**Kick-off: self-propelled survey trolley for crane rails**

Surveying offices that check crane runways still send someone along the rail with a hand-held prism. We will build them a battery-driven trolley that runs along one rail under radio control and carries survey prisms for a tracking total station. Plan on 20 a year. It is a premium instrument: accuracy and dependability come before price.

**Rails.** A55 to A100 crane rails and 60E1, with heads 55 to 100 mm wide and corner radii up to 13 mm. The user changes between them by hand, without tools. Joints gap by up to 5 mm.

**Survey.** The middle of the head must be found sideways to within 1 mm. The instrument may stand at either end of the runway, from 2° below the trolley to 15° above it, and must see only one prism at a time. Prisms of 0.1 kg each are the only payload.

**Running.** 0.3 m/s, and 8 hours on a charge at an average draw of 12 W. Radio control must hold over a 200 m runway.

**Size.** At most 850 mm long, 250 mm wide at its widest setting, 180 mm above the crown and 20 mm below it, where rail clips begin. At most 15 kg, because one person carries it up and sets it on the rail.

**Safety.** It stops by itself at an open rail end and when the radio link is lost, and by hand at the trolley. It must not pinch fingers while it is set down. Aloft, it must be possible to secure it against a fall.

**Surroundings.** Rain, crane-hall dust and greasy rails.

**Design reasoning**

**What the rail asks for**

The head's width varies by 45 mm, yet the survey wants its middle to 1 mm. So something has to touch both flanks, move equally on both sides and tell me the width. I take 12 kg as the working mass, or 118 N.

The narrowest rail sets the layout. On a 55 mm head, whatever hangs beside the rail comes close to its centre line, so anything running on top must be slim.

**Two boxes and a slim carriage**

A single body with sliding feelers is the obvious layout, but its slides would lie over a greasy, dusty rail. I split the trolley instead. A carriage with the wheels runs on the crown, and a box hangs on each side. Two parallel levers join them, each pivoted in its middle on the carriage and at its ends on the boxes. The boxes can then only move apart equally, and every joint is a sealed ball bearing.

The lever arms are 95 mm. The pivots stand 48.5 mm from the middle on a 55 mm head and 71 mm on a 100 mm head, so the levers lie at 31° to 48° to the rail. With 75 mm arms they would reach 71° on the wide head and be close to dead centre.

The prisms could sit on the carriage, but then the play of the pivots enters the reading. I mount them on the near box, whose own rollers touch the near flank. Each prism stays 19 mm inside that flank on every rail. A magnetic sensor reads the rear lever, which gives the width and so the middle. The prism's centre is 40 mm above the crown, so 1° of roll shifts it by 0.7 mm. A two-axis inclinometer in the near box corrects for that.

**Gripping the head**

Each box has four hardened 420 stainless rollers, 56 mm in diameter, in pairs at 58 mm pitch. While one roller crosses a joint, its neighbour still bears. They reach 14.5 mm below the crown. With 10 mm corners that leaves about 4 mm of flank to run on. On a true 60E1, whose rounded crown and 13 mm corners let the flank begin only about 14 mm down, they bear on little more than their edge. Going deeper would use up the 20 mm limit, because the caps under the rollers already reach 17.5 mm.

Two tension springs of 0.37 N/mm pull the boxes together. On a 72 mm head each is stretched 67 mm, giving 50 N in all, or 12 N a roller. The total is 37 N on a 55 mm head and about 70 N on a 100 mm head.

A quick-release lever would let that force snap shut on a hand. I use a star knob on an M10 screw. It pushes a brass quill out of the far box against the carriage. The thread's lead angle is 3° (1.5 mm over a 9 mm pitch diameter), so it holds at any width. Wide open, the springs pull 75 N and the quill needs twice that, since it moves only one of the two boxes relative to the carriage. I rate it at 240 N to cover dirt and friction. The price is 18 turns of the knob for the full stroke.

With the boxes wide open and off the rail, the springs pull on the near box 90 mm below its pivots. That is 6.8 Nm, or 3.4 Nm a pivot. Each pivot has two 10 × 19 × 5 bearings with centres 10 mm apart. At about 0.8 kN static each, they hold 8 Nm.

**Driving between two plates**

The carriage is two 5 mm aluminium cheeks with 33 mm between them, 43 mm over all. A motor lying across the rail won't fit, and one in a box would have to drive through the moving levers. So a 32 mm planetary gearmotor lies lengthwise and turns the 100 mm wheel through a 15:60 bevel pair. The cheeks are let in by 2.5 mm so the wheels can be 37 mm wide.

The motor gives 36 mNm × 23 × 0.75 × 4 × 0.95 = 2.36 Nm at the wheel, or 47 N at the tread. Gentle starting at 0.2 m/s² takes 2.4 N, and rolling at 3 per cent takes 3.5 N. Grip is the real limit. The driven wheel stands 105 mm in front of the boxes' middle and the idler 150 mm behind it, so with the weight's centre near the middle the driven wheel carries 150 / 255 of it, or 59 per cent. At a friction of 0.15 on grease that holds only 10 N. The guide rollers drag too: on a 100 mm head they press with 70 N a side, which at the same 3 per cent adds 4.2 N and brings starting to 10.1 N. That leaves no margin, so their drag must be measured before release; if it is that high, the start must be gentler or more weight must go on the driven wheel. Speed is 345°/s on a 50 mm radius, which is 0.3 m/s.

**Aiming the prisms**

There is a prism at each end, on a bracket with a horizontal tilt axis through its optical centre. A knurled M6 screw moves a nut 37 mm behind that axis, so one turn tilts it by 1.5°, from 3° down to 18° up. A small servo swings a 2 mm aluminium disc over the prism that isn't wanted. The disc weighs about 20 g, so at 44 mm it needs 0.01 Nm of the servo's rated 0.2 Nm.

**Making twenty a year**

Nothing here pays for a tool. The boxes are milled from 6061-T6 bar. A folded box would still need solid seats for posts, rollers and brackets. Their bays are 47 mm deep with 8.5 mm corners, which a 16 mm cutter can follow. Levers, bar, blocks and prism holders are milled from the same alloy. Wheels, posts, caps and spacers are turned. The side panels are laser-cut 304 stainless. The grease case round the bevel gears is printed in PA12, since its shape suits neither lathe nor mill.

Each side panel closes on 2 mm foam in a 1.25 mm groove, a squeeze of 37 per cent. The springs and the spreader stay outside that line, and porous plugs drain the low places. A steel panel blocks radio, so part of the near side is an acetal window with a strip antenna behind it. A stub aerial, 55 mm high, stands on the deck as the second path.

Bearings, gearmotor, bevel gears, servos, potted prisms, battery, switch and sensors are bought.

**Wiring**

Electronics fill the near box, and the battery balances them in the far one. Its leads cross in a 12 mm conduit that loops round the front of the top bar, with slack for the levers. Motor and sensor leads leave the near box through slit grommets whose holes pass their plugs. The motor's and the rear sensor's enter the carriage behind the idler, and a clip holds the motor's 7 mm above it. A relay cuts the motor's supply and brakes it through a resistor when the link drops or the deck plunger is pressed.

**Assembly and service**

The carriage is built up on its far cheek: blocks, drive, idler, then the near cheek. Levers and top bar follow. Each box is fitted out from its open side and hung on the levers. The springs are hooked from outside, the panels close, and rollers and prism units go on last. Taking off one panel opens all the bays of a box, once the radio window is off the near one or the knob off the far one.

**Check against the brief**

The damper against pinching and the line for the lanyard aren't in the model below yet; they must be before the trolley is released.

- Rails: met for A55 to A100; the boxes close to 53 mm and open to 106 mm. On 60E1 the roller contact is narrow and must be tested; if the rollers ride up the corner, they must sit lower, for which the depth limit leaves 2.5 mm.
- Hand setting: met, by the knob.
- Joints: the wheels cross them, as a 60 mm idler dips only 0.1 mm into a 5 mm gap. That the rail sensors don't take a gap for the rail's end is to be tested.
- Middle to 1 mm: to be tested.
- Aiming and one prism at a time: met, 3° down to 18° up against 2° and 15°, and a 59 mm disc hides the other prism's 46 mm opening.
- Payload: met; it carries only its prisms.
- Speed: met, at 0.3 m/s; starting on grease is to be tested.
- Endurance: 22.2 V × 6.8 Ah = 151 Wh against 96 Wh, so met if the average stays at 12 W, which is to be tested.
- Radio over 200 m: to be tested, with the stub aerial.
- Length: met, about 732 mm of 850 with a prism tilted fully up and covered.
- Width: met, 230 mm of 250 wide open, from the near rollers to the knob.
- Height: met, at about 153 mm over the conduit. The limit leaves an aerial 87 mm above the deck (180 − 93). The fixed stub takes 55 mm and ends 148 mm above the crown; a raised rod would reach about 216 mm.
- Depth: met, 17.5 mm of 20.
- Mass: met, at about 12 kg, which leaves 3 kg to spare.
- Rail end: to be tested. The front sensor looks 111 mm ahead of its wheel, the rear one 138 mm, so stopping takes 4.9 N and 3.9 N, against 10 N of grip on grease. That is why the idler stands on the middle's side of the rear spring. Beyond the spring it would leave the rear sensor only 43 mm, and stopping would take 12.6 N, more than grease allows.
- Lost link and hand stop: provided, to be tested.
- Pinching: met while it is set down, as the boxes close only as the knob turns. Missed when it is lifted off: if the quill is left wound right back on a 100 mm head, 70 N snaps the boxes 47 mm together. A damper on one lever must slow this enough for a hand to get clear. It has to hold about 9 Nm (70 N × 2 × 95 mm × cos 48°); which damper does that and where it fits must be worked out, and that the rollers still follow the head is to be tested.
- Fall: an M6 eye bolt takes a lanyard, and it is needed; the jolt of a fall through the lever pivots is to be tested. Nothing grips under the head, and the treads are only 37 mm apart, so about 15 N sideways on the top bar starts to lift one side. A fixed lanyard can't follow a run, so nothing holds the trolley then, and the floor below the runway must be closed off while it runs. That doesn't yet meet the brief: a line along the runway for the lanyard to slide on must be worked out before release. A catch under the head would foul the rail clips.
- Rain, dust and grease: to be tested.
- Price: not costed.

design.py (build123d, millimetres) builds the pieces and their assembly, and ends with product, the parts list, where each made piece names the folder of its shop programs. Its other words: bodies: what moves as one, the first standing still; joins: how the copies of a body hold; joints: a tree, each at 0 in the pose drawn; stops: copies that meet at the end of a range; loops: pins that close a linkage; couples: gears, screws, belts and cables; springs: their two ends; cables: drawn only; order: each copy with the way it comes from, and how far; show: about six seconds of the product at work; along: threaded on before the wire is fixed; yearly: how many are made in a year; spec: the ratings, loads, sizes and flows of such a product; drives: what moves each axis; tools: tool points with their payload. Part 1 of 4:

FILE: design.py
"""Self-propelled crane rail survey trolley.

A drive carriage runs on the rail head. Two parallel levers carry a box on each side of it, and
springs pull the boxes' rollers onto the flanks, so the carriage stays on the middle of any head.
A self-locking screw in the far box spreads them, holds them at any width and lets them shut slowly.
The near box holds the electronics and a tilting prism at each end, the far box the battery.
x runs across the rail toward the near box, y along it, z up from the rail's foot.
"""
from functools import cache
from math import acos, asin, atan2, cos, degrees, hypot, pi, radians, sin, sqrt, tan

from build123d import *


UP, DOWN, NEAR, FAR, AFT, FORE = (0, 0, 1), (0, 0, -1), (1, 0, 0), (-1, 0, 0), (0, 1, 0), (0, -1, 0)
BOTH = (1, -1)
ON_FLOOR = (Align.CENTER, Align.CENTER, Align.MIN)
HANGING = (Align.CENTER, Align.CENTER, Align.MAX)

# Metric screws: pitch, clearance hole, socket head diameter, key, countersunk head diameter (ISO 10642)
PITCH = {2: 0.4, 3: 0.5, 4: 0.7, 5: 0.8, 6: 1.0, 10: 1.5}
CLEARANCE = {2: 2.4, 3: 3.4, 4: 4.5, 5: 5.5}
HEAD = {2: 3.8, 3: 5.5}
KEY = {2: 1.5, 3: 2, 4: 2.5, 5: 3}
SUNK_HEAD = {3: 6.72, 4: 8.96, 5: 11.2}
SCREW_RING, SCREW_RING_GROOVE = (3.8, 0.7), (0.95, 0.55)  # under the head of a sealing screw M3: bore and cord, width and depth
POINT = 140  # drill point angle
LEAD_IN = 0.4
SLIP = 0.03  # a spigot's clearance, taken off the shaft
END_FLOAT = 0.1  # beside a wheel's bearings, so that no screw loads their balls
CLAMP_GAP = 0.2  # a journal or spigot ends so far short of what its screw clamps
PRESS, BEARING_PRESS = 0.02, 0.01  # how much tighter a hole is that holds a bought pin, or a bearing (N7)

# Rail, profile 60E1; its crown is flat, its flanks are upright and its corners have a crane rail's R10
RAIL_H, RAIL_HEAD, RAIL_WEB, RAIL_FOOT = 172, 72, 16.5, 150
RAIL_Y = (-600, 800)

# Levers
LEVER_R, LEVER_W, LEVER_T = 95, 47, 20
HUB_X = 57
HUB_DY = sqrt(LEVER_R**2 - HUB_X**2)
LEVER_ANGLE = degrees(asin(HUB_X / LEVER_R))
LEVER_Y = (-206, 109)
LEVER_SPAN = LEVER_Y[1] - LEVER_Y[0]
SWING = (-7, 15)  # heads of 53 to 107
# The stop pin stands in a pivot block and meets the lever level with its bearings, so it doesn't tip them
STOP_AT, STOP_PIN, STOP_IN, STOP_SLOT_W, STOP_SLOT_DEPTH, STOP_SPARE = (-9, 27), (8, 30), 11, 9, 9, 2
LEVER_POCKETS, POCKET_W, POCKET_DEPTH = [(-58, -36), (31, 79)], 37, 17  # underside
MAGNET, MAGNET_AT = (10, 5), (-67, -12)  # under the rear lever, for the width sensor
EDGE = 0.8
SMALL_BEARING, ROLLER_BEARING = (10, 19, 5), (10, 26, 8)  # stainless 6800-2RS and 6000-2RS
JOURNAL, RING_SHOULDER, SEAT_SHOULDER = 10, 12.5, 16.5
POST_D, POST_H, POST_GAP, SPIGOT_H = 36, 10, 1, 2
CAP_D, CAP_RIM, CAP_H = 18, 2, 3.5
LEVER_LIP = 1.5  # under the bearings of a lever's ends
BAR_W, BAR_H, BAR_GAP = 16, 10, 2

# Boxes; in their own frame the open side looks along +x and z starts at the underside
BOX_Z, BOX_W, BOX_L = RAIL_H + 8, 50, 580
NEAR_H, FAR_H = 85, 81
SIDE = BOX_W / 2
DECK_Z = BOX_Z + NEAR_H
LEVER_Z = DECK_Z + POST_H + POST_GAP
BAR_Z = LEVER_Z + LEVER_T + BAR_GAP
SKIN, BACK, RIB, BAY_R, BOSS_R = 4, 3, 5, 8.5, 4
NEAR_ENDS, FAR_ENDS = (-274, 278), (-283, 283)
NEAR_RIBS, FAR_RIBS = (-194, -35, 132), (-163.5, -12.5, 130)
NOTCH_DEPTH, NOTCH_Z = 11, (26, 62)  # cable ways through the ribs
ROLLER_Y = (-275, -217, 178, 236)
FAR_ROLLER_Y = (-195, -137, *ROLLER_Y[2:])
ROLLER_D, ROLLER_T, ROLLER_Z = 56, 10, RAIL_H - 14.5  # all eight bear at one depth, 14 under the crown
ROLLER_X = (RAIL_HEAD + ROLLER_D) / 2
ROLLER_POST_D, ROLLER_LIP, ROLLER_LIP_D = 14, 1.5, 21
ROLLER_HOLLOW, ROLLER_ROOT, ROLLER_HEEL = (33, 50, 7), 1, 0.3  # underside
UNDERCUT = (0.2, 2.5, 0.6)  # DIN 509 E in the roller's seat: depth, width, radius
SPRING_Y, SPRING_Z, ANCHOR_X, ANCHOR_PIN = (-243, 200), 15, 21, (4, 26)
SPRING_D, SPRING_WIRE, SPRING_COILS, SPRING_FREE = 14, 1.4, 45, 85  # 0.37 N/mm: together 50 N on this head, 71 N on one of 100
SPRING_L = 2 * (HUB_X + ANCHOR_X) - ANCHOR_PIN[0]  # between the pins; the hooks round them add 8 to this and to the free length
CHAMBER, CHAMBER_WALL = (32, 18, 36), 3  # length, height and depth of the wet pocket round a spring's end
PORT, ANCHOR_GROOVE = (18, 17), (30.4, 4.2)  # a spring is hooked from outside through the port; its pin lies in the groove
PANEL_T, FAR_PANEL_T, PANEL_EDGE = 1.5, 1.2, 6
PANEL_CORNER, PANEL_BREAK = 1, 0.3  # the far box's corners follow its panel's; a panel's outer edge is broken for the hand
FAR_SCREW_Y, WINDOW_EDGE_SCREWS = (-285, -175, -55, 66, 175, 285), -26  # the near panel's pair stands close behind the radio window
# Self-adhesive closed-cell foam in a groove between two lands: squeezed by 37 per cent at the screws, and by about 30 where a panel bows between them
SEAL_T, SEAL_DEPTH, SEAL_W, SEAL_LAND, SEAL_PLAY, SEAL_R = 2, 1.25, 2, 1, 0.05, 5.5
SCREW_BOSS = 3 / 2 + SEAL_W + 2 * SEAL_LAND  # from a panel screw's axis, across the groove, to the bay
WINDOW_SEAL_DEPTH = 1.4
DOOR_L, DOOR_H, DOOR_T = 156, 80, 5
RADIO_OPENING, WINDOW_RECESS = (145, 46), (154, 58)  # in the panel behind the window, and for the gasket round it
DOOR_SCREWS = [(y, z) for y in (-41, 41) for z in (-35, 35)]
WINDOW_AT, BATTERY_AT = (-110, 43), (-88, FAR_H / 2)
PATCH_SCREWS, PATCH_L, PATCH_T = (-67, -50, 13, 29, 66), 142, 5
VENTS, LAMP_AT, LAMP_HOLE = [(-231, 12), (231, 12)], (88, 50), 3.3
# A drain with a porous plug lies at each low place of the bays' floors; the near box's first and last are in the ways to the servo sockets
DRAIN_D, DRAIN_PLUG_L, GUTTER_DEPTH = 3.5, 3, 1.4
NEAR_DRAINS = [(18, -268), *[(0, y) for y in (-206, -172, -110, -50, 48, 154)], (18, 272)]
FAR_DRAINS = [(-10, y) for y in (-256, -173.5, -110, -35, 25, 98, 157, 206, 272)]
LID = (22, 70, 5)
LID_X, LID_Y, LID_SCREWS, LID_SLOT = -2, (-227, 247), 56, (12, 40)
GASKET, GASKET_RECESS = (17, 45, 1), (18, 46, 0.8)
GRIP, GRIP_AT, GRIP_SCREWS = (12, 116, 9), (-2, 212), 106
SWITCH_AT, SWITCH_SCREWS, SWITCH_PAD = (2, -122), 44, 12.5
PLUNGER_D, PLUNGER_H = 8, 21
WIPER = (14, 3)  # seals the plunger
ELBOW_AT, ELBOW_BORE, ELBOW_SPIGOT, ELBOW_NECK, ELBOW_REACH = (-2, -15), 14, 16, 4, 25
ELBOW_SCREWS = [(x, y) for x in (-14.5, 14.5) for y in (-11, 11)]
NEAR_ELBOW_H, FAR_ELBOW_H, CONDUIT_D = 21, 15, 12
ELBOW_CORD, ELBOW_GLAND = 1.5, (20, 1.15)  # the O-ring under an elbow's flange
ANTENNA_AT, ANTENNA_HOLE, CHARGE_AT, CHARGE_HOLE = (-1, 156), 6.2, (14, 244), 12.2
SENSOR_LEAD, MOTOR_LEAD = 2.5, 4.5
SENSOR_GROMMETS, MOTOR_GROMMET = [(-180, 32), (205, 63)], (205, 42)
SENSOR_HOLE, MOTOR_HOLE = 12, 20  # each passes its lead's plug
TILT_SENSOR, TILT_SENSOR_AT, TILT_SENSOR_SCREWS, PAD_H = (30, 34, 14), (-2, 244), 24, 19  # on a level pad under the rear lid
WIDTH_SENSOR, WIDTH_SENSOR_AT, WIDTH_SENSOR_SCREWS = (16, 12, 14), (66, 74), 24  # reads the lever's magnet through the deck
PLUG_AT, PLUG_D, PLUG_WAY = (19.5, 18), 5, 11.6
PLUG_REACH, PLUG_CORD, PLUG_GLAND = 3, 1, (7.6, 0.75)  # a socket's shank goes so far into the box, through an O-ring in the wall's joint
EYE_Z, EYE_THREAD, EYE_RING, EYE_COLLAR, EYE_BOSS = 13, (6, 13), (20, 36), (20, 6), (21, 20)  # DIN 580 M6 in the far box's rear end, for a lanyard aloft
WALL_T, WALL_SCREWS = 10, [(-14, 75), (10, 75)]
EAR_X, EAR_Z, WALL_ROUND = -43, (58, 81), 3
WALL_Y = BOX_L / 2 + WALL_T

# Boards: size, middle in the near box, and the places of their plugs
BOARD_T, BOARD_Z, BOARD_EDGE, BOARD_CORNER = 1.6, 38, 4, 2
LEDGE = 11  # from the box's back to the ledges that carry the boards and the width sensor, on blind threads
BOARDS = {"control": ((100, 48), -115), "power": ((76, 48), 14), "motor": ((56, 48), 92)}
PLUGS = {
    "control": {"front servo": (-33, -19), "front sensor": (-19, -19), "lamp": (-6, -19), "rear servo": (7, -19), "rear sensor": (21, -19), "width": (34, -19),
                "tilt": (-44, 0), "power": (33, -7), "drive": (44, 2), "inner aerial": (22, 19), "outer aerial": (34, 19)},
    "power": {"battery": (-31, 9), "switch": (-31, -6), "control": (-14, -19), "motor": (31, -6)},
    "motor": {"power": (-21, -4), "control": (-3, 18), "motor": (22, 0)},
}
BOARD_X = HUB_X - SIDE + LEDGE
PACK, PACK_PLAY, CRADLE_L, CRADLE_PLAY = (38, 136, 57), 0.5, 16, 0.3
PACK_PAD, PAD_SQUEEZE = (4, 50, 30), 1.1  # the panel presses the pack into its cradles through it
PACK_X = SIDE - PACK_PAD[0] + PAD_SQUEEZE - PACK[0] / 2
CRADLE_W = BOX_W - BACK - CRADLE_PLAY
CRADLE_X = BACK - SIDE + CRADLE_W / 2

# Spreader: a knob turns an M10 screw, which pushes a keyed quill out of the far box's back against the cheek, midway between the levers
# Wide open the quill pushes with 240 N, for 0.6 Nm at the knob. The thread's lead angle of 3 degrees locks it, so the springs can never run it back.
SPREADER_AT, SPREADER_BOSS = (42, 64), 12  # y and z in the far box; the metal round its axis
SPREADER_M, SPREADER_STROKE, SPREADER_OUT = 10, 27.5, 7.5  # for a run it is wound back two turns from the cheek
QUILL_D, QUILL_L, QUILL_THREAD_L, QUILL_PLAY, QUILL_BORE = 18, 40, 18, 0.06, 46
KEYWAY, KEY_SCREW, KEY_DOG, KEY_AT = (4.2, 2.2), (6, 10), (4, 3), 5  # the dog of a set screw keeps the quill from turning, and ends its stroke
NOSE, NOSE_SPIGOT, NOSE_PRESS = (17, 2), (11, 3), 0.1
THRUST_WASHER = (8.4, 16, 1.6)
DRAG_CORD, DRAG_GAP = 2, 1.7  # a greased O-ring between knob and panel keeps the unloaded screw from creeping
SPINDLE_D, SPINDLE_COLLAR, SPINDLE_RELIEF, SPINDLE_THREAD_L, SPINDLE_FLAT = 8, (14, 2.4), (7.7, 3), 36, (0.8, 10)
STAR_D, STAR_H, STAR_HUB, STAR_BORE, STAR_SCREW = 40, 19, (18, 10), 13, (4, 6)

# Carriage below the decks
CHEEK_X, CHEEK_T, CHEEK_Y, CHEEK_Z = 16.5, 5, (-228, 300), RAIL_H + 6
WHEEL_D, WHEEL_Y, IDLER_D, IDLER_Y = 100, -105, 60, 150  # the idler stands well inside the rear sensor, which needs the way to stop in
WHEEL_Z, IDLER_Z = RAIL_H + WHEEL_D / 2, RAIL_H + IDLER_D / 2
HUMP_R, HUMP_END, TAIL_Y, TAIL_Z = 53, 15, (240, 270), 203
WHEEL_W, HUB_W, RIM_W, TYRE_T, BOND = 37, 32, 6, 3, 0.05
TREAD_W, TREAD_DROP = 3.5, 1  # a tyre runs on its outer side and falls away inward, so the track stays wide on a crowned head
RELIEF, RELIEF_ROOM, AXLE_BOSS = 2.5, 1, 20  # the cheeks are let in for the wheels, to widen their track
WHEEL_HUB_D, WHEEL_SPIGOT, WHEEL_BOLTS, WHEEL_HOLES = 38, 23, 31, (66, 18, 6)
BEARING_X = 14
AXLE_END, DOWEL_IN = 8, 8
BUFFER, BUFFER_AT, BUFFER_SEAT = (16, 4), [(-214, 222), (232, 243)], 3.2  # off the rail the boxes shut against these
CLIP_AT, CLIP_REACH, CLIP_T = [(152, 248), (230, 258)], 7, 1  # of the motor's and the rear sensor's lead
MODULE, PINION_TEETH, CROWN_TEETH, FACE, TOOTH_SHIFT, BACKLASH = 1, 15, 60, 8, 0.3, 0.14
CROWN_WEB = (8.5, 11.5)
PINION_HUB_D, PINION_BACK, SET_SCREW_AT = 13, 43, 38
CASE_D, CASE_WALL, CASE_X, CASE_PLAY, SNOUT_D, CASE_FLANGE, CASE_SCREWS = 67, 2, (2, 12), 0.75, 23.5, (52, 9), 44
MOTOR_D, MOTOR_L, MOTOR_SHAFT, MOTOR_PILOT, MOTOR_BOLTS = 32, 115, (6, 24), 16, 26
MOTOR_REACH = 56
MOTOR_Y = WHEEL_Y + MOTOR_REACH
MOUNT_T, MOUNT_WEB, MOUNT_Z, MOUNT_SLOT = 12, 4, (-30, 51), 34
MOUNT_SCREWS, MOUNT_DOWEL, HOOD_SCREWS = (-23.5, 34), 24, 18
MOUNT_MID = MOTOR_Y - MOUNT_WEB + MOUNT_T / 2
HOOD_T, HOOD_W, HOOD_FROM, HOOD_DROP, HOOD_END = 2, 32, -82, 22, 70
BLOCK_Y, BLOCK_H = (-18, 38), 24
BLOCK_SCREWS, BLOCK_DOWEL, BLOCK_HOLE_Z = (-11, 31), 12, -16
SENSOR_BLOCK, SENSOR_SCREWS = (23, 20), [(-7.5, 5), (7.5, 15)]
SENSOR_D, SENSOR_L, SENSOR_GAP = 18, 30, 5  # a flush type, which needs no free zone; of its 8 mm of range 6.5 are assured
SENSOR_Y = (CHEEK_Y[0] + SENSOR_BLOCK[0] / 2, CHEEK_Y[1] - SENSOR_BLOCK[0] / 2)
CHEEK_WINDOWS = [(-201, -130, 187, 238), (-30, 114, 187, 238), (185, 219, 186, 254)]

# Prism units; in their own frame z runs along the line of sight from the ring's face, y up
PRISM_X, TILT_Y, TILT_Z, TILT_DEPTH = 17, 332, 212, 21
TILTS, TILT_RANGE = (14, 0), (-3, 18)
COVERS, COVER_SWING = (0, 8), 90
RING_D, RING_FLANGE, RING_BODY, RING_L, RING_LIP, APERTURE = 60, 3, 56, 24, 1.4, 46
GLASS_D, GLASS_H, GLASS_FACE, GLASS_TURN = 48, 29.5, 1.5, 10  # the optical centre, 29.5 / 1.517 behind the face, lies on the tilt axis
HOLDER_R, HOLDER_TOP, HOLDER_BACK, HOLDER_SHOULDER, HOLDER_EDGE, TAB_X = 36.5, 50, 27, 35, 0.5, 13
BOSS_D, BOSS_BACK = 48, 42
CAN_D, CAN_SEAT, CAN_NOSE, CAN_SCREWS = 50, 24.5, (20, 32), 34  # the prism's can is screwed to a seat in the holder
TAIL_AT, TAIL_PIN, TAIL_IN, RING_SCREW_AT = (-3, 16), (4, 28), 7, 12
RING_GROOVE = (3.2, 1)  # width and depth, for the set screw's tip
TILT_PIN_L, TILT_FLOAT = 4.5, 0.05
SHOULDER_D, SHOULDER_HEAD, SHOULDER_THREAD = 8, (11, 1.5), (6, 7)  # the pivot is a shoulder screw with a low head
COVER_D, COVER_ARM, COVER_EYE, COVER_T, COVER_GAP = 59, 44, 13, 2, 3
HORN_D, HORN_SPIGOT, HORN_FLATS, HORN_WASHER = 13, 6, 4.2, (3.2, 9, 0.8)
SERVO, SERVO_OFFSET, SERVO_LUGS, SERVO_SEAT = (23, 12, 22), -5.5, 28, 17
BRACKET_X, BRACKET_H, BRACKET_L = (41.5, 59.5), 25, 43
EAR_T, SLIT_W, SLIT_ANGLE, CLAMP_Z = BRACKET_X[1] - PRISM_X - HOLDER_R - TILT_FLOAT, 1.5, 35, 8.5
BRACKET_SCREW_X, BRACKET_SCREW_Z, BRACKET_SCREW_SEAT = 47.5, 7.5, 9
SHOULDER = 21  # of the bracket, clear of the holder's back at any tilt
# The knurled screw turns in the wall's ear and keeps its height. Its nut slides along the wall, between two lock nuts, and a peg on it runs between the holder's tail pins.
KNOB_D, KNOB_H, KNOB_COLLAR, KNOB_L, KNOB_BORE = 24, 5, (10, 5), 55, 6.1
KNOB_X, KNOB_Y, KNOB_Z = 23, WALL_Y - WALL_T / 2, BOX_Z + EAR_Z[1]
NUT_D, NUT_X, PEG, LOCK_NUT_H = 10, (-5.5, HUB_X - SIDE - KNOB_X - 0.15), (3.9, 6.5), 3


# ---------------------------------------------------------------- features

def at(point, way=UP):
    """The place of a screw or hole: its z axis points out of the work."""
    return Plane(origin=point, z_dir=way).location


def half_section(steps):
    """Half the section of a round piece about z, from (diameter, z) corners."""
    with BuildSketch(Plane.XZ) as section:
        Polygon(*[(d / 2, z) for d, z in steps], align=None)
    return section.sketch


def holes(steps, way, points):
    """Cuts a hole of (diameter, depth) steps at each point of the face that looks along way."""
    with BuildPart() as cutter:
        revolve(half_section([(0, 0), *[(d, -depth) for d, depth in steps], *([(0, -steps[-1][1])] if steps[-1][0] else [])]), Axis.Z)
    with Locations(*[at(point, way) for point in points]):
        add(cutter.part, mode=Mode.SUBTRACT)


def drill_point(d, depth):
    return [(d, depth), (0, depth + d / 2 / tan(radians(POINT / 2)))]


def plain(d, depth):
    return [(d, 0), (d, depth)]


def tapped(m, depth):
    core = m - PITCH[m]
    return [(m, 0), (m, depth), (core, depth), *drill_point(core, depth + 3 * PITCH[m])]


def seat(d, depth):
    return [(d + 2 * LEAD_IN, 0), (d, LEAD_IN), (d, depth)]


def blind_seat(d, depth):
    core = round(d) - 0.2
    return [*seat(d, depth), (core, depth), *drill_point(core, depth + 0.7)]


def countersunk(m, depth, d=None):
    d = d or CLEARANCE[m]
    return [(SUNK_HEAD[m], 0), (d, (SUNK_HEAD[m] - d) / 2), (d, depth)]


def counterbored(m, head_depth, depth):
    return [(HEAD[m] + 0.5, 0), (HEAD[m] + 0.5, head_depth), (CLEARANCE[m], head_depth), (CLEARANCE[m], depth)]


def post_seat(depth):
    """A spigot's seat with the M5 thread of its screw below."""
    return [*seat(JOURNAL, SPIGOT_H + 0.2), (5, SPIGOT_H + 0.2), (5, depth)]


def rounded_boxes(plane, spans, radius):
    """Rounded rectangles from (u0, u1, v0, v1)."""
    with BuildSketch(plane) as boxes:
        for u0, u1, v0, v1 in spans:
            with Locations(((u0 + u1) / 2, (v0 + v1) / 2)):
                RectangleRounded(abs(u1 - u0), abs(v1 - v0), radius)
    return boxes.sketch


def corners_at(sketch, *points):
    return [v for v in sketch.vertices() if any(hypot(v.X - x, v.Y - y) < 0.01 for x, y in points)]


def bolt_circle(d, count, start=45):
    return [(d / 2 * cos(a), d / 2 * sin(a)) for a in (radians(start + 360 * k / count) for k in range(count))]


# ---------------------------------------------------------------- boxes

OPEN_SIDE, BACK_SIDE = Plane.YZ.offset(SIDE), Plane.YZ.offset(-SIDE)
NEAR_HUBS = [y - HUB_DY for y in LEVER_Y]
FAR_HUBS = [-y - HUB_DY for y in LEVER_Y]
FAR_ROLLERS, FAR_SPRINGS = [-y for y in FAR_ROLLER_Y], [-y for y in SPRING_Y]
NEAR_PANEL_SCREWS = [(y, z) for y in (-KNOB_Y, NEAR_RIBS[0], WINDOW_EDGE_SCREWS, NEAR_RIBS[2], KNOB_Y) for z in (PANEL_EDGE, NEAR_H - PANEL_EDGE)]
FAR_PANEL_SCREWS = [(y, z) for y in FAR_SCREW_Y for z in (PANEL_EDGE, FAR_H - PANEL_EDGE)]
WINDOW_SCREWS = [(WINDOW_AT[0] + y, WINDOW_AT[1] + z) for y, z in DOOR_SCREWS]
BRACKET_HOLES = [(BRACKET_SCREW_X - HUB_X, TILT_Z - BOX_Z + s * BRACKET_SCREW_Z) for s in BOTH]
BRACKET_DOWEL = (BRACKET_SCREW_X - HUB_X, TILT_Z - BOX_Z)
LID_HOLES = [(LID_X, y + s * LID_SCREWS / 2) for y in LID_Y for s in BOTH]
GRIP_HOLES = [(GRIP_AT[0], GRIP_AT[1] + s * GRIP_SCREWS / 2) for s in BOTH]
SWITCH_HOLES = [(SWITCH_AT[0], SWITCH_AT[1] + s * SWITCH_SCREWS / 2) for s in BOTH]
FAR_ELBOW_AT = (ELBOW_AT[0], -ELBOW_AT[1])
TILT_SENSOR_HOLES = [(TILT_SENSOR_AT[0], TILT_SENSOR_AT[1] + s * TILT_SENSOR_SCREWS / 2) for s in BOTH]
WIDTH_SENSOR_HOLES = [(WIDTH_SENSOR_AT[0] + s * WIDTH_SENSOR_SCREWS / 2, WIDTH_SENSOR_AT[1]) for s in BOTH]
ANCHOR_DEPTH = SIDE - ANCHOR_X + ANCHOR_PIN[0] / 2
BOSS_H = PANEL_EDGE + SCREW_BOSS  # from the outside, for the panel screws and for the blind threads of lids, elbows and grip bar
BLIND_BOSS, NEAR_POST_BOSS, FAR_POST_BOSS = 4.5, (8, 21), (7, 17)  # half widths and heights
ELBOW_PAD = ELBOW_SCREWS[-1][1] + BLIND_BOSS
ELBOW_HOLE = [*plain(*ELBOW_GLAND), (ELBOW_SPIGOT, ELBOW_GLAND[1]), (ELBOW_SPIGOT, BOSS_H + 2)]
AXLES = [(WHEEL_Y, WHEEL_Z), (IDLER_Y, IDLER_Z)]


def board_holes(name):
    (length, height), _ = BOARDS[name]
    return [(a * (length / 2 - BOARD_EDGE), b * (height / 2 - BOARD_EDGE)) for a in BOTH for b in BOTH]


BOARD_SCREWS = [(BOARDS[name][1] + u, BOARD_Z + v) for name in BOARDS for u, v in board_holes(name)]


def bays(height, ends, ribs, springs, floor_bosses, roof_bosses, radius):
    """The dry rooms of a box as seen from its open side: all that a circle of this radius can sweep. Bosses are (y0, y1, height)."""
    sills = bosses(springs, CHAMBER[0] / 2 + CHAMBER_WALL, SPRING_Z + CHAMBER[1] / 2 + SKIN)
    with BuildSketch(OPEN_SIDE) as centres:
        with Locations((ends[0] + radius, SKIN + radius)):
            Rectangle(ends[1] - ends[0] - 2 * radius, height - 2 * (SKIN + radius), align=Align.MIN)
        for y in ribs:
            with Locations((y, height / 2)):
                Rectangle(RIB + 2 * radius, height, mode=Mode.SUBTRACT)
        for z, row in ((0, floor_bosses + sills), (height, roof_bosses)):
            for y0, y1, h in row:
                with Locations(((y0 + y1) / 2, z)):
                    RectangleRounded(y1 - y0 + 2 * radius, 2 * (h + radius), BOSS_R + radius, mode=Mode.SUBTRACT)
        cores = centres.faces()
    with BuildSketch(OPEN_SIDE) as rooms:
        for core in cores:
            add(Face(Wire([edge for edge in core.outer_wire().offset_2d(radius).edges() if edge.length > 0.001])))
    return rooms.sketch


def bosses(places, half_width, height):
    return [(y - half_width, y + half_width, height) for y in places]


def near_face_bosses():
    """On floor and roof, for what opens on the near box's side and stays outside its gasket: screws and gutters."""
    window = sorted({y for y, _ in WINDOW_SCREWS})
    screws = bosses(NEAR_RIBS[::2], SCREW_BOSS, BOSS_H) + [(NEAR_RIBS[1], WINDOW_EDGE_SCREWS + SCREW_BOSS, BOSS_H)]
    low, high = WINDOW_AT[1] + DOOR_SCREWS[0][1], NEAR_H - WINDOW_AT[1] - DOOR_SCREWS[-1][1]
    floor = bosses(window, SCREW_BOSS, low + SCREW_BOSS) + [(-BOX_L / 2, SPRING_Y[0], BOSS_H), (SPRING_Y[1], VENTS[1][0] + 9, PAD_H)]
    return screws + floor, screws + bosses(window, SCREW_BOSS, high + SCREW_BOSS)


def far_face_bosses():
    screws = bosses(FAR_SCREW_Y, SCREW_BOSS, BOSS_H)
    return screws, screws + bosses(SPREADER_AT[:1], SPREADER_BOSS, FAR_H - SPREADER_AT[1] + SPREADER_BOSS)


@cache
def near_bays(below_ledges=False):
    floor, roof = near_face_bosses()
    floor += [(ROLLER_Y[0] - 7, NEAR_RIBS[0], BOSS_H), (SPRING_Y[1], NEAR_ENDS[1] - 12, PAD_H), (ROLLER_Y[2] - 7, BOX_L / 2, BOSS_H)]
    roof += bosses(NEAR_HUBS[1:], *NEAR_POST_BOSS) + bosses([y for _, y in LID_HOLES], BLIND_BOSS, BOSS_H) + [(NEAR_RIBS[1], ELBOW_AT[1] + ELBOW_PAD, BOSS_H)]
    roof += [(WINDOW_SCREWS[0][0] - SCREW_BOSS, SWITCH_HOLES[0][1] + 9, SWITCH_PAD)]
    if below_ledges:
        places, rows = sorted({y for y, _ in BOARD_SCREWS}), sorted({z for _, z in BOARD_SCREWS})
        floor += bosses(places, BLIND_BOSS, rows[0] + BLIND_BOSS)
        roof += bosses(places, BLIND_BOSS, NEAR_H - rows[1] + BLIND_BOSS)
        roof += bosses(WIDTH_SENSOR_AT[:1], WIDTH_SENSOR_SCREWS / 2 + BLIND_BOSS, NEAR_H - WIDTH_SENSOR_AT[1] + BLIND_BOSS)
    return bays(NEAR_H, NEAR_ENDS, NEAR_RIBS, SPRING_Y, floor, roof, BAY_R)


@cache
def far_bays():
    floor, roof = far_face_bosses()
    floor += [(FAR_ROLLERS[3] - 7, FAR_RIBS[0] + RIB / 2, BOSS_H), (FAR_RIBS[2] - SCREW_BOSS, FAR_ROLLERS[1] + 7, BOSS_H), (FAR_SCREW_Y[4], BOX_L / 2, BOSS_H), (-BOX_L / 2, EYE_BOSS[0] - BOX_L / 2, EYE_BOSS[1])]
    roof += bosses(FAR_HUBS[:1], 11, BOSS_H) + [(FAR_HUBS[1] - FAR_POST_BOSS[0], FAR_RIBS[0] + RIB / 2, FAR_POST_BOSS[1]), (FAR_ELBOW_AT[1] - ELBOW_PAD, FAR_SCREW_Y[3], BOSS_H)]
    roof += [(GRIP_HOLES[1][1] - BLIND_BOSS, FAR_SCREW_Y[4], BOSS_H), (GRIP_HOLES[0][1] - BLIND_BOSS, BOX_L / 2, BOSS_H)]
    return bays(FAR_H, FAR_ENDS, FAR_RIBS, FAR_SPRINGS, floor, roof, BAY_R)


@cache
def near_rim():
    """What the gasket runs round: all bays of the box. Screws, springs and spreader stay outside it."""
    return bays(NEAR_H, NEAR_ENDS, (), SPRING_Y, *near_face_bosses(), SEAL_R)


@cache
def far_rim():
    return bays(FAR_H, FAR_ENDS, (), FAR_SPRINGS, *far_face_bosses(), SEAL_R)


def seal_line(rim, amount):
    """The outline round all bays of a box, so much further out."""
    with BuildSketch() as line:
        add(Face(OPEN_SIDE.to_local_coords(rim.face()).outer_wire().offset_2d(amount)))
    return line.sketch


def seal_band(rim, play=0.0):
    with BuildSketch() as band:
        add(seal_line(rim, SEAL_LAND + SEAL_W - play))
        add(seal_line(rim, SEAL_LAND + play), mode=Mode.SUBTRACT)
    return band.sketch


def panel_gasket(rim):
    with BuildPart() as gasket:
        extrude(seal_band(rim, SEAL_PLAY), SEAL_T, dir=UP)
    return gasket.part


def make_near_gasket():
    return panel_gasket(near_rim())


def make_far_gasket():
    return panel_gasket(far_rim())


def cable_ways(ribs):
    return rounded_boxes(OPEN_SIDE, [(y - 14, y + 14, *NOTCH_Z) for y in ribs], 6.5)


def plug_ways():
    """Let the servos' leads down to their sockets."""
    return rounded_boxes(OPEN_SIDE, [(end, end - s * PLUG_WAY, PLUG_AT[1] - PLUG_WAY / 2, PLUG_AT[1] + 30) for end, s in zip(NEAR_ENDS, (-1, 1))], SEAL_R)


def centred_boxes(plane, places, size, radius):
    return rounded_boxes(plane, [(u - size[0] / 2, u + size[0] / 2, v - size[1] / 2, v + size[1] / 2) for u, v in places], radius)


def ports(springs):
    return centred_boxes(OPEN_SIDE, [(y, SPRING_Z) for y in springs], PORT, 4.5)


def anchor_grooves(springs):
    return centred_boxes(OPEN_SIDE, [(y, SPRING_Z) for y in springs], ANCHOR_GROOVE, 2)


def gutters():
    """From the springs' ports to the panel's weep holes."""
    return rounded_boxes(OPEN_SIDE, [(y, vent + 3, z - 4, z + 2) for y, (vent, z) in zip(SPRING_Y, VENTS)], 2.5)


def spring_ways(springs):
    """Each spring passes right through its box, outside the gasket."""
    extrude(chambers(springs), CHAMBER[2], dir=NEAR, mode=Mode.SUBTRACT)
    extrude(ports(springs), BOX_W - CHAMBER[2], dir=FAR, mode=Mode.SUBTRACT)
    extrude(anchor_grooves(springs), ANCHOR_DEPTH, dir=FAR, mode=Mode.SUBTRACT)


def chambers(springs):
    return centred_boxes(BACK_SIDE, [(y, SPRING_Z) for y in springs], CHAMBER[:2], 6.5)


def lid_slots():
    return rounded_boxes(Plane.XY.offset(NEAR_H), [(LID_X - LID_SLOT[0] / 2, LID_X + LID_SLOT[0] / 2, y - LID_SLOT[1] / 2, y + LID_SLOT[1] / 2) for y in LID_Y], 4)


def underside_holes(rollers, blind, drains):
    """Seats of the roller posts, blind or through into a bay, and the drains."""
    for y in rollers:
        holes([*post_seat(12), *tapped(5, 12)[2:]] if y in blind else post_seat(BOSS_H + 9), DOWN, [(ROLLER_X - HUB_X, y, 0)])
    holes(plain(DRAIN_D, 2 * SPRING_Z), DOWN, [(x, y, 0) for x, y in drains])


def near_box_outline():
    """Its corners stay square, for the end walls lie against them."""
    with BuildSketch(OPEN_SIDE) as outline:
        Rectangle(BOX_L, NEAR_H, align=(Align.CENTER, Align.MIN))
    return outline.sketch


def make_near_box():
    with BuildPart() as box:
        extrude(near_box_outline(), BOX_W, dir=FAR)
        extrude(near_bays(), BOX_W - LEDGE, dir=FAR, mode=Mode.SUBTRACT)
        extrude(near_bays(below_ledges=True), BOX_W - BACK, dir=FAR, mode=Mode.SUBTRACT)
        extrude(cable_ways(NEAR_RIBS), -NOTCH_DEPTH, dir=NEAR, mode=Mode.SUBTRACT)
        extrude(plug_ways(), -NOTCH_DEPTH, dir=NEAR, mode=Mode.SUBTRACT)
        extrude(OPEN_SIDE * seal_band(near_rim()), SEAL_DEPTH, dir=FAR, mode=Mode.SUBTRACT)
        extrude(gutters(), GUTTER_DEPTH, dir=FAR, mode=Mode.SUBTRACT)
        spring_ways(SPRING_Y)
        extrude(lid_slots(), BOSS_H, dir=DOWN, mode=Mode.SUBTRACT)
        holes(tapped(3, 7), NEAR, [(SIDE, y, z) for y, z in NEAR_PANEL_SCREWS + WINDOW_SCREWS if abs(y) < BOX_L / 2])
        holes(tapped(3, 7), NEAR, [(LEDGE - SIDE, y, z) for y, z in BOARD_SCREWS + WIDTH_SENSOR_HOLES])
        holes(plain(SENSOR_HOLE, BACK), FAR, [(-SIDE, y, z) for y, z in SENSOR_GROMMETS])
        holes(plain(MOTOR_HOLE, BACK), FAR, [(-SIDE, *MOTOR_GROMMET)])
        holes([*post_seat(16), *tapped(5, 16)[2:]], UP, [(0, y, NEAR_H) for y in NEAR_HUBS])
        holes(tapped(3, 7), UP, [(x, y, NEAR_H) for x, y in LID_HOLES] + [(ELBOW_AT[0] + x, ELBOW_AT[1] + y, NEAR_H) for x, y in ELBOW_SCREWS])
        holes(ELBOW_HOLE, UP, [(*ELBOW_AT, NEAR_H)])
        holes(plain(ANTENNA_HOLE, SKIN), UP, [(*ANTENNA_AT, NEAR_H)])
        holes([*seat(*WIPER), (PLUNGER_D + 0.5, WIPER[1]), (PLUNGER_D + 0.5, SWITCH_PAD)], UP, [(*SWITCH_AT, NEAR_H)])
        holes(countersunk(3, SWITCH_PAD), UP, [(x, y, NEAR_H) for x, y in SWITCH_HOLES])
        underside_holes(ROLLER_Y, ROLLER_Y[::3], NEAR_DRAINS)
        holes(tapped(3, 7), UP, [(x, y, PAD_H) for x, y in TILT_SENSOR_HOLES])
        for end, way, inner in ((-BOX_L / 2, FORE, NEAR_ENDS[0]), (BOX_L / 2, AFT, NEAR_ENDS[1])):
            holes(tapped(3, 7.5), way, [(x, end, z) for x, z in WALL_SCREWS + BRACKET_HOLES])
            holes(blind_seat(3, 5.5), way, [(BRACKET_DOWEL[0], end, BRACKET_DOWEL[1])])
            holes(plain(PLUG_D, abs(end - inner) + 4), way, [(PLUG_AT[0], end, PLUG_AT[1])])
    return box.part


def far_box_outline():
    return rounded_boxes(OPEN_SIDE, [(-BOX_L / 2, BOX_L / 2, 0, FAR_H)], PANEL_CORNER)


def make_far_box():
    with BuildPart() as box:
        extrude(far_box_outline(), BOX_W, dir=FAR)
        extrude(far_bays(), BOX_W - BACK, dir=FAR, mode=Mode.SUBTRACT)
        extrude(cable_ways(FAR_RIBS[1:]), -NOTCH_DEPTH, dir=NEAR, mode=Mode.SUBTRACT)
        extrude(OPEN_SIDE * seal_band(far_rim()), SEAL_DEPTH, dir=FAR, mode=Mode.SUBTRACT)
        spring_ways(FAR_SPRINGS)
        holes(tapped(3, 7), NEAR, [(SIDE, y, z) for y, z in FAR_PANEL_SCREWS])
        holes([*post_seat(12), *tapped(5, 12)[2:]], UP, [(0, y, FAR_H) for y in FAR_HUBS])
        holes(tapped(3, 8), UP, [(x, y, FAR_H) for x, y in GRIP_HOLES])
        holes(tapped(3, 7), UP, [(FAR_ELBOW_AT[0] + x, FAR_ELBOW_AT[1] + y, FAR_H) for x, y in ELBOW_SCREWS])
        holes(ELBOW_HOLE, UP, [(*FAR_ELBOW_AT, FAR_H)])
        holes(plain(CHARGE_HOLE, SKIN), UP, [(*CHARGE_AT, FAR_H)])
        holes([*seat(QUILL_D, QUILL_BORE), (SPINDLE_D, QUILL_BORE), (SPINDLE_D, BOX_W)], FAR, [(-SIDE, *SPREADER_AT)])
        holes(plain(KEY_SCREW[0], FAR_H - SPREADER_AT[1]), UP, [(KEY_AT - SIDE, SPREADER_AT[0], FAR_H)])
        holes(tapped(EYE_THREAD[0], EYE_THREAD[1] + 2), FORE, [(0, -BOX_L / 2, EYE_Z)])
        underside_holes(FAR_ROLLERS, FAR_ROLLERS[2:3], FAR_DRAINS)
    return box.part


def make_near_panel():
    """Flat, in the box's y and z. It runs on behind the radio window, where it is open."""
    with BuildPart() as sheet:
        with BuildSketch():
            add(rounded_boxes(Plane.XY, [(-WALL_Y, WALL_Y, 0, NEAR_H)], PANEL_CORNER))
            add(centred_boxes(Plane.XY, [WINDOW_AT], RADIO_OPENING, 3), mode=Mode.SUBTRACT)
            with Locations(*NEAR_PANEL_SCREWS, *WINDOW_SCREWS):
                Circle(CLEARANCE[3] / 2, mode=Mode.SUBTRACT)
            with Locations(LAMP_AT, *VENTS):
                Circle(LAMP_HOLE / 2, mode=Mode.SUBTRACT)
        extrude(amount=PANEL_T)
        chamfer(sheet.faces().sort_by(Axis.Z)[-1].outer_wire().edges(), PANEL_BREAK)
    return sheet.part


def make_far_panel():
    with BuildPart() as sheet:
        with BuildSketch():
            add(rounded_boxes(Plane.XY, [(-BOX_L / 2, BOX_L / 2, 0, FAR_H)], PANEL_CORNER))
            with Locations(*FAR_PANEL_SCREWS):
                Circle(CLEARANCE[3] / 2, mode=Mode.SUBTRACT)
            with Locations(SPREADER_AT):
                Circle(SPINDLE_D / 2 + 0.25, mode=Mode.SUBTRACT)
        extrude(amount=FAR_PANEL_T)
        chamfer(sheet.faces().sort_by(Axis.Z)[-1].outer_wire().edges(), PANEL_BREAK)
    return sheet.part


def door_outline():
    return rounded_boxes(Plane.XY, [(-DOOR_L / 2, DOOR_L / 2, -DOOR_H / 2, DOOR_H / 2)], 1)


def window_recess(play=0.0):
    return centred_boxes(Plane.XY, [(0, 0)], [size - 2 * play for size in WINDOW_RECESS], 6 - play)


def make_radio_window():
    with BuildPart() as plate:
        extrude(door_outline(), DOOR_T)
        extrude(window_recess(), WINDOW_SEAL_DEPTH, mode=Mode.SUBTRACT)
        holes(countersunk(3, DOOR_T), UP, [(y, z, DOOR_T) for y, z in DOOR_SCREWS + [(y, 0) for y in PATCH_SCREWS]])
    return plate.part


def make_window_gasket():
    with BuildPart() as gasket:
        with BuildSketch():
            add(window_recess(0.3))
            add(centred_boxes(Plane.XY, [(0, 0)], RADIO_OPENING, 3), mode=Mode.SUBTRACT)
        extrude(amount=SEAL_T)
    return gasket.part


def lid_outline():
    return rounded_boxes(Plane.XY, [(-LID[0] / 2, LID[0] / 2, -LID[1] / 2, LID[1] / 2)], 6)


def gasket_outline(size):
    return rounded_boxes(Plane.XY, [(-size[0] / 2, size[0] / 2, -size[1] / 2, size[1] / 2)], size[0] / 2 - 2.5)


def make_lid_gasket():
    with BuildPart() as gasket:
        extrude(gasket_outline(GASKET), GASKET[2])
    return gasket.part


def make_deck_lid():
    with BuildPart() as lid:
        extrude(lid_outline(), LID[2])
        extrude(gasket_outline(GASKET_RECESS), GASKET_RECESS[2], mode=Mode.SUBTRACT)
        chamfer(lid.faces().sort_by(Axis.Z)[-1].edges(), EDGE)
        holes(countersunk(3, LID[2]), UP, [(0, s * LID_SCREWS / 2, LID[2]) for s in BOTH])
    return lid.part


def grip_outline():
    return rounded_boxes(Plane.XY, [(-GRIP[0] / 2, GRIP[0] / 2, -GRIP[1] / 2, GRIP[1] / 2)], 4)


def make_grip_bar():
    with BuildPart() as grip:
        extrude(grip_outline(), GRIP[2])
        chamfer(grip.faces().sort_by(Axis.Z)[-1].edges(), EDGE)
        holes(countersunk(3, GRIP[2]), UP, [(0, s * GRIP_SCREWS / 2, GRIP[2]) for s in BOTH])
    return grip.part


def quill_profile():
    """z runs from the tail, which meets the screw's collar when it is wound right back, to the nose."""
    d = QUILL_D - QUILL_PLAY
    return ([*shaft_end(d, 0, -1), *shaft_end(d, QUILL_L, 1)],
            [(SPREADER_M, 0), (SPREADER_M, QUILL_THREAD_L), *[(bore, QUILL_L - depth) for bore, depth in seat(NOSE_SPIGOT[0], QUILL_L - QUILL_THREAD_L)[::-1]]])


def keyway():
    """It is open at the nose; its round end meets the dog when the boxes are wide open."""
    end = QUILL_L + NOSE[1] - KEY_AT - SPREADER_STROKE + (KEYWAY[0] - KEY_DOG[0]) / 2
    with BuildSketch(Plane.YZ.offset(QUILL_D / 2)) as slot:
        with Locations((0, (end + QUILL_L + 3) / 2)):
            SlotCenterToCenter(QUILL_L + 3 - end, KEYWAY[0], rotation=90)
    return slot.sketch


def make_spreader():
    """The quill; it slides in grease."""
    with BuildPart() as quill:
        add(turned(*quill_profile()))
        extrude(keyway(), KEYWAY[1], dir=FAR, mode=Mode.SUBTRACT)
    return quill.part


def nose_profile():
    d, length = NOSE_SPIGOT[0] + NOSE_PRESS, NOSE_SPIGOT[1]
    return [*shaft_end(d, -length, -1), (d, 0), (NOSE[0], 0), (NOSE[0], NOSE[1] - EDGE), (NOSE[0] - 2 * EDGE, NOSE[1])], [(0, -length), (0, NOSE[1])]


def make_spreader_nose():
    """Slides along the cheek as the levers swing."""
    return turned(*nose_profile())


STAR_Z = QUILL_BORE - THRUST_WASHER[2] - BOX_W - FAR_PANEL_T - DRAG_GAP  # the knob's hub, from the collar's thrust face


def spindle_profile():
    """z starts at the collar's thrust face and runs toward the cheek."""
    (collar, top), (neck, relief), d, end = SPINDLE_COLLAR, SPINDLE_RELIEF, SPINDLE_D - QUILL_PLAY, STAR_Z - STAR_BORE + 0.5
    tip, lead = top + SPINDLE_THREAD_L, (SPREADER_M - neck) / 2
    return ([*shaft_end(d, end, -1), (d, 0), (collar, 0), (collar, top), (neck, top), (neck, top + relief), (SPREADER_M, top + relief), (SPREADER_M, tip - lead), (neck, tip)], [(0, end), (0, tip)])


def spindle_flat():
    end = spindle_profile()[1][0][1]
    return rounded_boxes(Plane.YZ.offset(SPINDLE_D / 2), [(-SPINDLE_D - 2, SPINDLE_D + 2, end - 6, end + SPINDLE_FLAT[1])], 4.5)


def make_spreader_screw():
    with BuildPart() as spindle:
        add(turned(*spindle_profile()))
        extrude(spindle_flat(), SPINDLE_FLAT[0], dir=FAR, mode=Mode.SUBTRACT)
    return spindle.part


def wall_outline(hand):
    """An end wall as seen from outside; its ear reaches in over the rail."""
    slope = [(-26, EAR_Z[1]), (0, NEAR_H)]
    with BuildSketch() as outline:
        Polygon((-SIDE, 0), (SIDE, 0), (SIDE, NEAR_H), *slope[::-1], (EAR_X, EAR_Z[1]), (EAR_X, EAR_Z[0]), (-SIDE, EAR_Z[0]), align=None)
        fillet(corners_at(outline, *slope), 30)
        fillet(corners_at(outline, (EAR_X, EAR_Z[1])), 4.5)
        fillet(corners_at(outline, (-SIDE, EAR_Z[0])), 3.2)
        if hand < 0:
            mirror(about=Plane.YZ, mode=Mode.REPLACE)
    return outline.sketch


def wall_crest(edges):
    """The edges along the top of a wall and round its ear."""
    return [e for e in edges if e.center().Y > EAR_Z[0] + 1]


def end_wall(hand):
    with BuildPart() as wall:
        extrude(wall_outline(1), WALL_T, dir=UP)
        fillet(wall_crest(wall.faces().sort_by(Axis.Z)[-1].edges()), WALL_ROUND)
        holes(counterbored(3, 3.5, WALL_T), UP, [(x, z, WALL_T) for x, z in WALL_SCREWS])
        holes(plain(CLEARANCE[3], WALL_T), UP, [(x, z, WALL_T) for x, z in BRACKET_HOLES])
        holes(seat(3 - PRESS, WALL_T), UP, [(*BRACKET_DOWEL, WALL_T)])
        holes(seat(PLUG_D, WALL_T), UP, [(*PLUG_AT, WALL_T)])
        holes(plain(*PLUG_GLAND), DOWN, [(*PLUG_AT, 0)])
        holes(tapped(3, 7), NEAR, [(SIDE, z, WALL_T / 2) for z in (PANEL_EDGE, NEAR_H - PANEL_EDGE)])
        holes(plain(KNOB_BORE, EAR_Z[1] - EAR_Z[0] + 3), AFT, [(KNOB_X - HUB_X, EAR_Z[1] + 1, WALL_T / 2)])
        if hand < 0:
            mirror(about=Plane.YZ, mode=Mode.REPLACE)
    return wall.part


def make_front_wall():
    return end_wall(1)


def make_rear_wall():
    return end_wall(-1)


def make_battery_cradle():
    """Fills the end of the battery's bay and cups the pack; a notch in the middle of its open side lets the leads out."""
    depth, height = CRADLE_W, FAR_H - 2 * SKIN - 2 * CRADLE_PLAY
    floor = (FAR_RIBS[1] - FAR_RIBS[0] - RIB - PACK[1]) / 2 - CRADLE_PLAY - PACK_PLAY
    with BuildPart() as cradle:
        Box(depth, height, CRADLE_L, align=ON_FLOOR)
        fillet(cradle.edges().filter_by(Axis.X).group_by(Axis.Z)[0], BAY_R)
        with Locations((PACK_X - PACK[0] / 2 - CRADLE_X, 0, floor)):
            Box(depth, PACK[2] + 2 * PACK_PLAY, CRADLE_L, align=(Align.MIN, Align.CENTER, Align.MIN), mode=Mode.SUBTRACT)
        with Locations((depth / 2, 0, 0)):
            Box(30, 30, CRADLE_L, align=ON_FLOOR, mode=Mode.SUBTRACT)
    return cradle.part


def board(name):
    with BuildPart() as laminate:
        with BuildSketch():
            RectangleRounded(*BOARDS[name][0], BOARD_CORNER)
            with Locations(*board_holes(name)):
                Circle(1.6, mode=Mode.SUBTRACT)
        extrude(amount=BOARD_T)
    return laminate.part


def make_control_board():
    return board("control")


def make_power_board():
    return board("power")


def make_motor_board():
    return board("motor")


# ---------------------------------------------------------------- levers, pivots and guide rollers

JOURNAL_L = LEVER_T - CAP_H
SPACER_L = JOURNAL_L - LEVER_LIP - 2 * SMALL_BEARING[2]


def lever_outline():
    with BuildSketch() as outline:
        SlotCenterToCenter(2 * LEVER_R, LEVER_W)
    return outline.sketch


def lever_pockets():
    return rounded_boxes(Plane.XY, [(start, end, -POCKET_W / 2, POCKET_W / 2) for start, end in LEVER_POCKETS], 6.5)

def stop_slot():
    """The stop pin meets its end when the boxes are wide open; the other end stays clear, for the buffers stop them shut."""
    radius, middle = hypot(*STOP_AT), degrees(atan2(STOP_AT[1], STOP_AT[0])) + 90 - LEVER_ANGLE
    play = degrees((STOP_SLOT_W - STOP_PIN[0]) / 2 / radius)
    with BuildSketch() as slot:
        with BuildLine(mode=Mode.PRIVATE) as path:
            CenterArc((0, 0), radius, middle - SWING[1] + play, SWING[1] - SWING[0] + STOP_SPARE - 2 * play)
        SlotArc(path.line.edge(), STOP_SLOT_W)
    return slot.sketch


def make_lever():
    """The boxes hang on lips under the end bearings; the lever itself lies on a lip over the middle ones."""
    ends, bore = [(s * LEVER_R, 0, LEVER_T) for s in BOTH], SMALL_BEARING[1] - BEARING_PRESS
    with BuildPart() as lever:
        extrude(lever_outline(), LEVER_T)
        chamfer(lever.edges().filter_by(Plane.XY), EDGE)
        extrude(lever_pockets(), POCKET_DEPTH, mode=Mode.SUBTRACT)
        extrude(stop_slot(), STOP_SLOT_DEPTH, dir=UP, mode=Mode.SUBTRACT)
        holes(plain(SEAT_SHOULDER, LEVER_T), UP, [*ends, (0, 0, LEVER_T)])
        holes(seat(bore, LEVER_T - LEVER_LIP), UP, ends)
        holes(seat(bore, JOURNAL_L), DOWN, [(0, 0, 0)])
        holes(plain(MAGNET[0] + 0.1, MAGNET[1]), DOWN, [(*MAGNET_AT, 0)])
    return lever.part


def bar_outline():
    with BuildSketch() as outline:
        SlotCenterToCenter(LEVER_SPAN, BAR_W)
    return outline.sketch


def make_top_bar():
    """Ties the levers' middles together, and is the carrying handle."""
    ends = [s * LEVER_SPAN / 2 for s in BOTH]
    with BuildPart() as bar:
        extrude(bar_outline(), BAR_H)
        chamfer(bar.edges().filter_by(Plane.XY), EDGE)
        holes(countersunk(5, BAR_H), UP, [(x, 0, BAR_H) for x in ends])
        holes(seat(JOURNAL, SPIGOT_H + 0.2), DOWN, [(x, 0, 0) for x in ends])
    return bar.part


def shaft_end(d, z, way):
    """The two corners of a chamfer at an end that looks up (1) or down (-1), listed upward."""
    return [(d, z - way * LEAD_IN), (d - 2 * LEAD_IN, z)][::way]


def turned(outside, inside):
    """A turned piece from its outer and its inner (diameter, z) corners, both listed upward."""
    with BuildPart() as piece:
        revolve(half_section([*outside, *inside[::-1]]), Axis.Z)
    return piece.part


def post_profile(height):
    shoulder, top = height + POST_GAP + LEVER_LIP, height + POST_GAP + JOURNAL_L - CLAMP_GAP
    return ([*shaft_end(JOURNAL - SLIP, -SPIGOT_H, -1), (JOURNAL - SLIP, 0), *shaft_end(POST_D, 0, -1), *shaft_end(POST_D, height, 1),
             (RING_SHOULDER, height), (RING_SHOULDER, shoulder), (JOURNAL, shoulder), *shaft_end(JOURNAL, top, 1)],
            [(CLEARANCE[5], -SPIGOT_H), (CLEARANCE[5], top)])


def make_pivot_post():
    return turned(*post_profile(POST_H))


def make_tall_post():  # under the levers' far ends
    return turned(*post_profile(POST_H + NEAR_H - FAR_H))


def bearing_spacer_profile():
    flange, collar = SEAT_SHOULDER - 0.5, 1
    return ([(RING_SHOULDER, 0), (RING_SHOULDER, collar), (flange, collar), (flange, SPACER_L - collar), (RING_SHOULDER, SPACER_L - collar), (RING_SHOULDER, SPACER_L)],
            [(JOURNAL + 0.1, 0), (JOURNAL + 0.1, SPACER_L)])


def make_bearing_spacer():
    """Between the inner rings of a pivot; its flange keeps it in the middle of the seat until the post is in."""
    return turned(*bearing_spacer_profile())


def outer_spacer_profile():
    return [(SMALL_BEARING[1] - 0.1, 0), (SMALL_BEARING[1] - 0.1, SPACER_L)], [(SEAT_SHOULDER, 0), (SEAT_SHOULDER, SPACER_L)]


def make_outer_spacer():
    """The second bearing of a pivot is pressed home against it; it is as long as the spacer between the inner rings."""
    return turned(*outer_spacer_profile())


def cap_profile():
    return ([(RING_SHOULDER, 0), (RING_SHOULDER, CAP_H - CAP_RIM), (CAP_D, CAP_H - CAP_RIM), *shaft_end(CAP_D, CAP_H, 1)],
            [(d, CAP_H - depth) for d, depth in countersunk(5, CAP_H)[::-1]])


def make_cap():
    return turned(*cap_profile())


def bar_spacer_profile():
    shoulder = CAP_H + BAR_GAP
    return ([(RING_SHOULDER, 0), (RING_SHOULDER, CAP_H - CAP_RIM), (BAR_W, CAP_H - CAP_RIM), *shaft_end(BAR_W, shoulder, 1), (JOURNAL - SLIP, shoulder), *shaft_end(JOURNAL - SLIP, shoulder + SPIGOT_H, 1)],
            [(CLEARANCE[5], 0), (CLEARANCE[5], shoulder + SPIGOT_H)])


def make_bar_spacer():
    return turned(*bar_spacer_profile())


ROLLER_BEARING_Z = ROLLER_Z + ROLLER_T - ROLLER_LIP - ROLLER_BEARING[2]


def roller_post_profile():
    width, top = ROLLER_BEARING[2], BOX_Z - ROLLER_BEARING_Z
    return ([*shaft_end(JOURNAL, CLAMP_GAP, -1), (JOURNAL, width), (ROLLER_POST_D, width), (ROLLER_POST_D, top), (JOURNAL - SLIP, top), *shaft_end(JOURNAL - SLIP, top + SPIGOT_H, 1)],
            [(CLEARANCE[5], CLAMP_GAP), (CLEARANCE[5], top + SPIGOT_H)])


def make_roller_post():
    return turned(*roller_post_profile())


def roller_profile():
    bore, floor, (relief, width, _) = ROLLER_BEARING[1] - BEARING_PRESS, ROLLER_T - ROLLER_LIP, UNDERCUT
    undercut = [(bore + 2 * relief, floor - width + relief / tan(radians(15))), (bore + 2 * relief, floor)]
    return ([(ROLLER_D - 2 * ROLLER_HEEL, 0), (ROLLER_D, ROLLER_HEEL), (ROLLER_D, ROLLER_T - EDGE), (ROLLER_D - 2 * EDGE, ROLLER_T)],
            [*seat(bore, floor - width), *undercut, (ROLLER_LIP_D, floor), (ROLLER_LIP_D, ROLLER_T)])


def roller_hollow():  # underside
    with BuildSketch() as hollow:
        Circle(ROLLER_HOLLOW[1] / 2)
        Circle(ROLLER_HOLLOW[0] / 2, mode=Mode.SUBTRACT)
    return hollow.sketch


def make_guide_roller():
    with BuildPart() as roller:
        add(turned(*roller_profile()))
        floor = roller.edges().filter_by(GeomType.CIRCLE).group_by(Axis.Z)[-3]
        fillet(floor.sort_by(SortBy.RADIUS)[-1], UNDERCUT[2])
        extrude(roller_hollow(), ROLLER_HOLLOW[2], mode=Mode.SUBTRACT)
        fillet(roller.edges().filter_by(GeomType.CIRCLE).filter_by_position(Axis.Z, ROLLER_HOLLOW[2] - 0.1, ROLLER_HOLLOW[2] + 0.1), ROLLER_ROOT)
    return roller.part


def make_spring():
    return turned([(SPRING_D, 0), (SPRING_D, SPRING_L)], [(SPRING_D - 2 * SPRING_WIRE, 0), (SPRING_D - 2 * SPRING_WIRE, SPRING_L)])


# ---------------------------------------------------------------- carriage

BLOCK_PLACES = [(LEVER_Y[0], 1), (LEVER_Y[1], -1)]  # each block's long end points to the middle
CHEEK_SCREWS = [(y + way * s, DECK_Z + BLOCK_HOLE_Z) for y, way in BLOCK_PLACES for s in BLOCK_SCREWS] + [(MOUNT_MID, WHEEL_Z + z) for z in MOUNT_SCREWS]
CHEEK_DOWELS = [(y + way * BLOCK_DOWEL, DECK_Z + BLOCK_HOLE_Z) for y, way in BLOCK_PLACES] + [(MOUNT_MID, WHEEL_Z + MOUNT_DOWEL)]
SENSOR_BLOCK_SCREWS = [(middle + y, BOX_Z + z) for middle in SENSOR_Y for y, z in SENSOR_SCREWS]
HUMP_Z = WHEEL_Z + HUMP_R


def cheek_outline(hand):
    hump_start = (WHEEL_Y - sqrt(HUMP_R**2 - (DECK_Z - WHEEL_Z) ** 2), DECK_Z)
    steps = [(HUMP_END, HUMP_Z), (HUMP_END + 10, DECK_Z), (TAIL_Y[0], DECK_Z), (TAIL_Y[1], TAIL_Z)]
    ends = [(CHEEK_Y[1], TAIL_Z), (CHEEK_Y[1], CHEEK_Z), (CHEEK_Y[0], CHEEK_Z), (CHEEK_Y[0], DECK_Z)]
    with BuildSketch() as outline:
        with BuildLine():
            Polyline((WHEEL_Y, HUMP_Z), *steps, *ends, hump_start)
            RadiusArc(hump_start, (WHEEL_Y, HUMP_Z), HUMP_R)
        make_face()
        fillet(corners_at(outline, hump_start, *steps), 6)
        fillet(corners_at(outline, *ends), 3)
        if hand < 0:
            mirror(about=Plane.YZ, mode=Mode.REPLACE)
    return outline.sketch


def cheek_windows(hand):
    return rounded_boxes(Plane.XY, [(hand * y0, hand * y1, z0, z1) for y0, y1, z0, z1 in CHEEK_WINDOWS], 8)


def cheek_reliefs(hand):
    with BuildSketch() as reliefs:
        for (y, z), d in zip(AXLES, (WHEEL_D, IDLER_D)):
            with Locations((hand * y, z)):
                Circle(d / 2 + RELIEF_ROOM)
                Circle(AXLE_BOSS / 2, mode=Mode.SUBTRACT)
    return reliefs.sketch
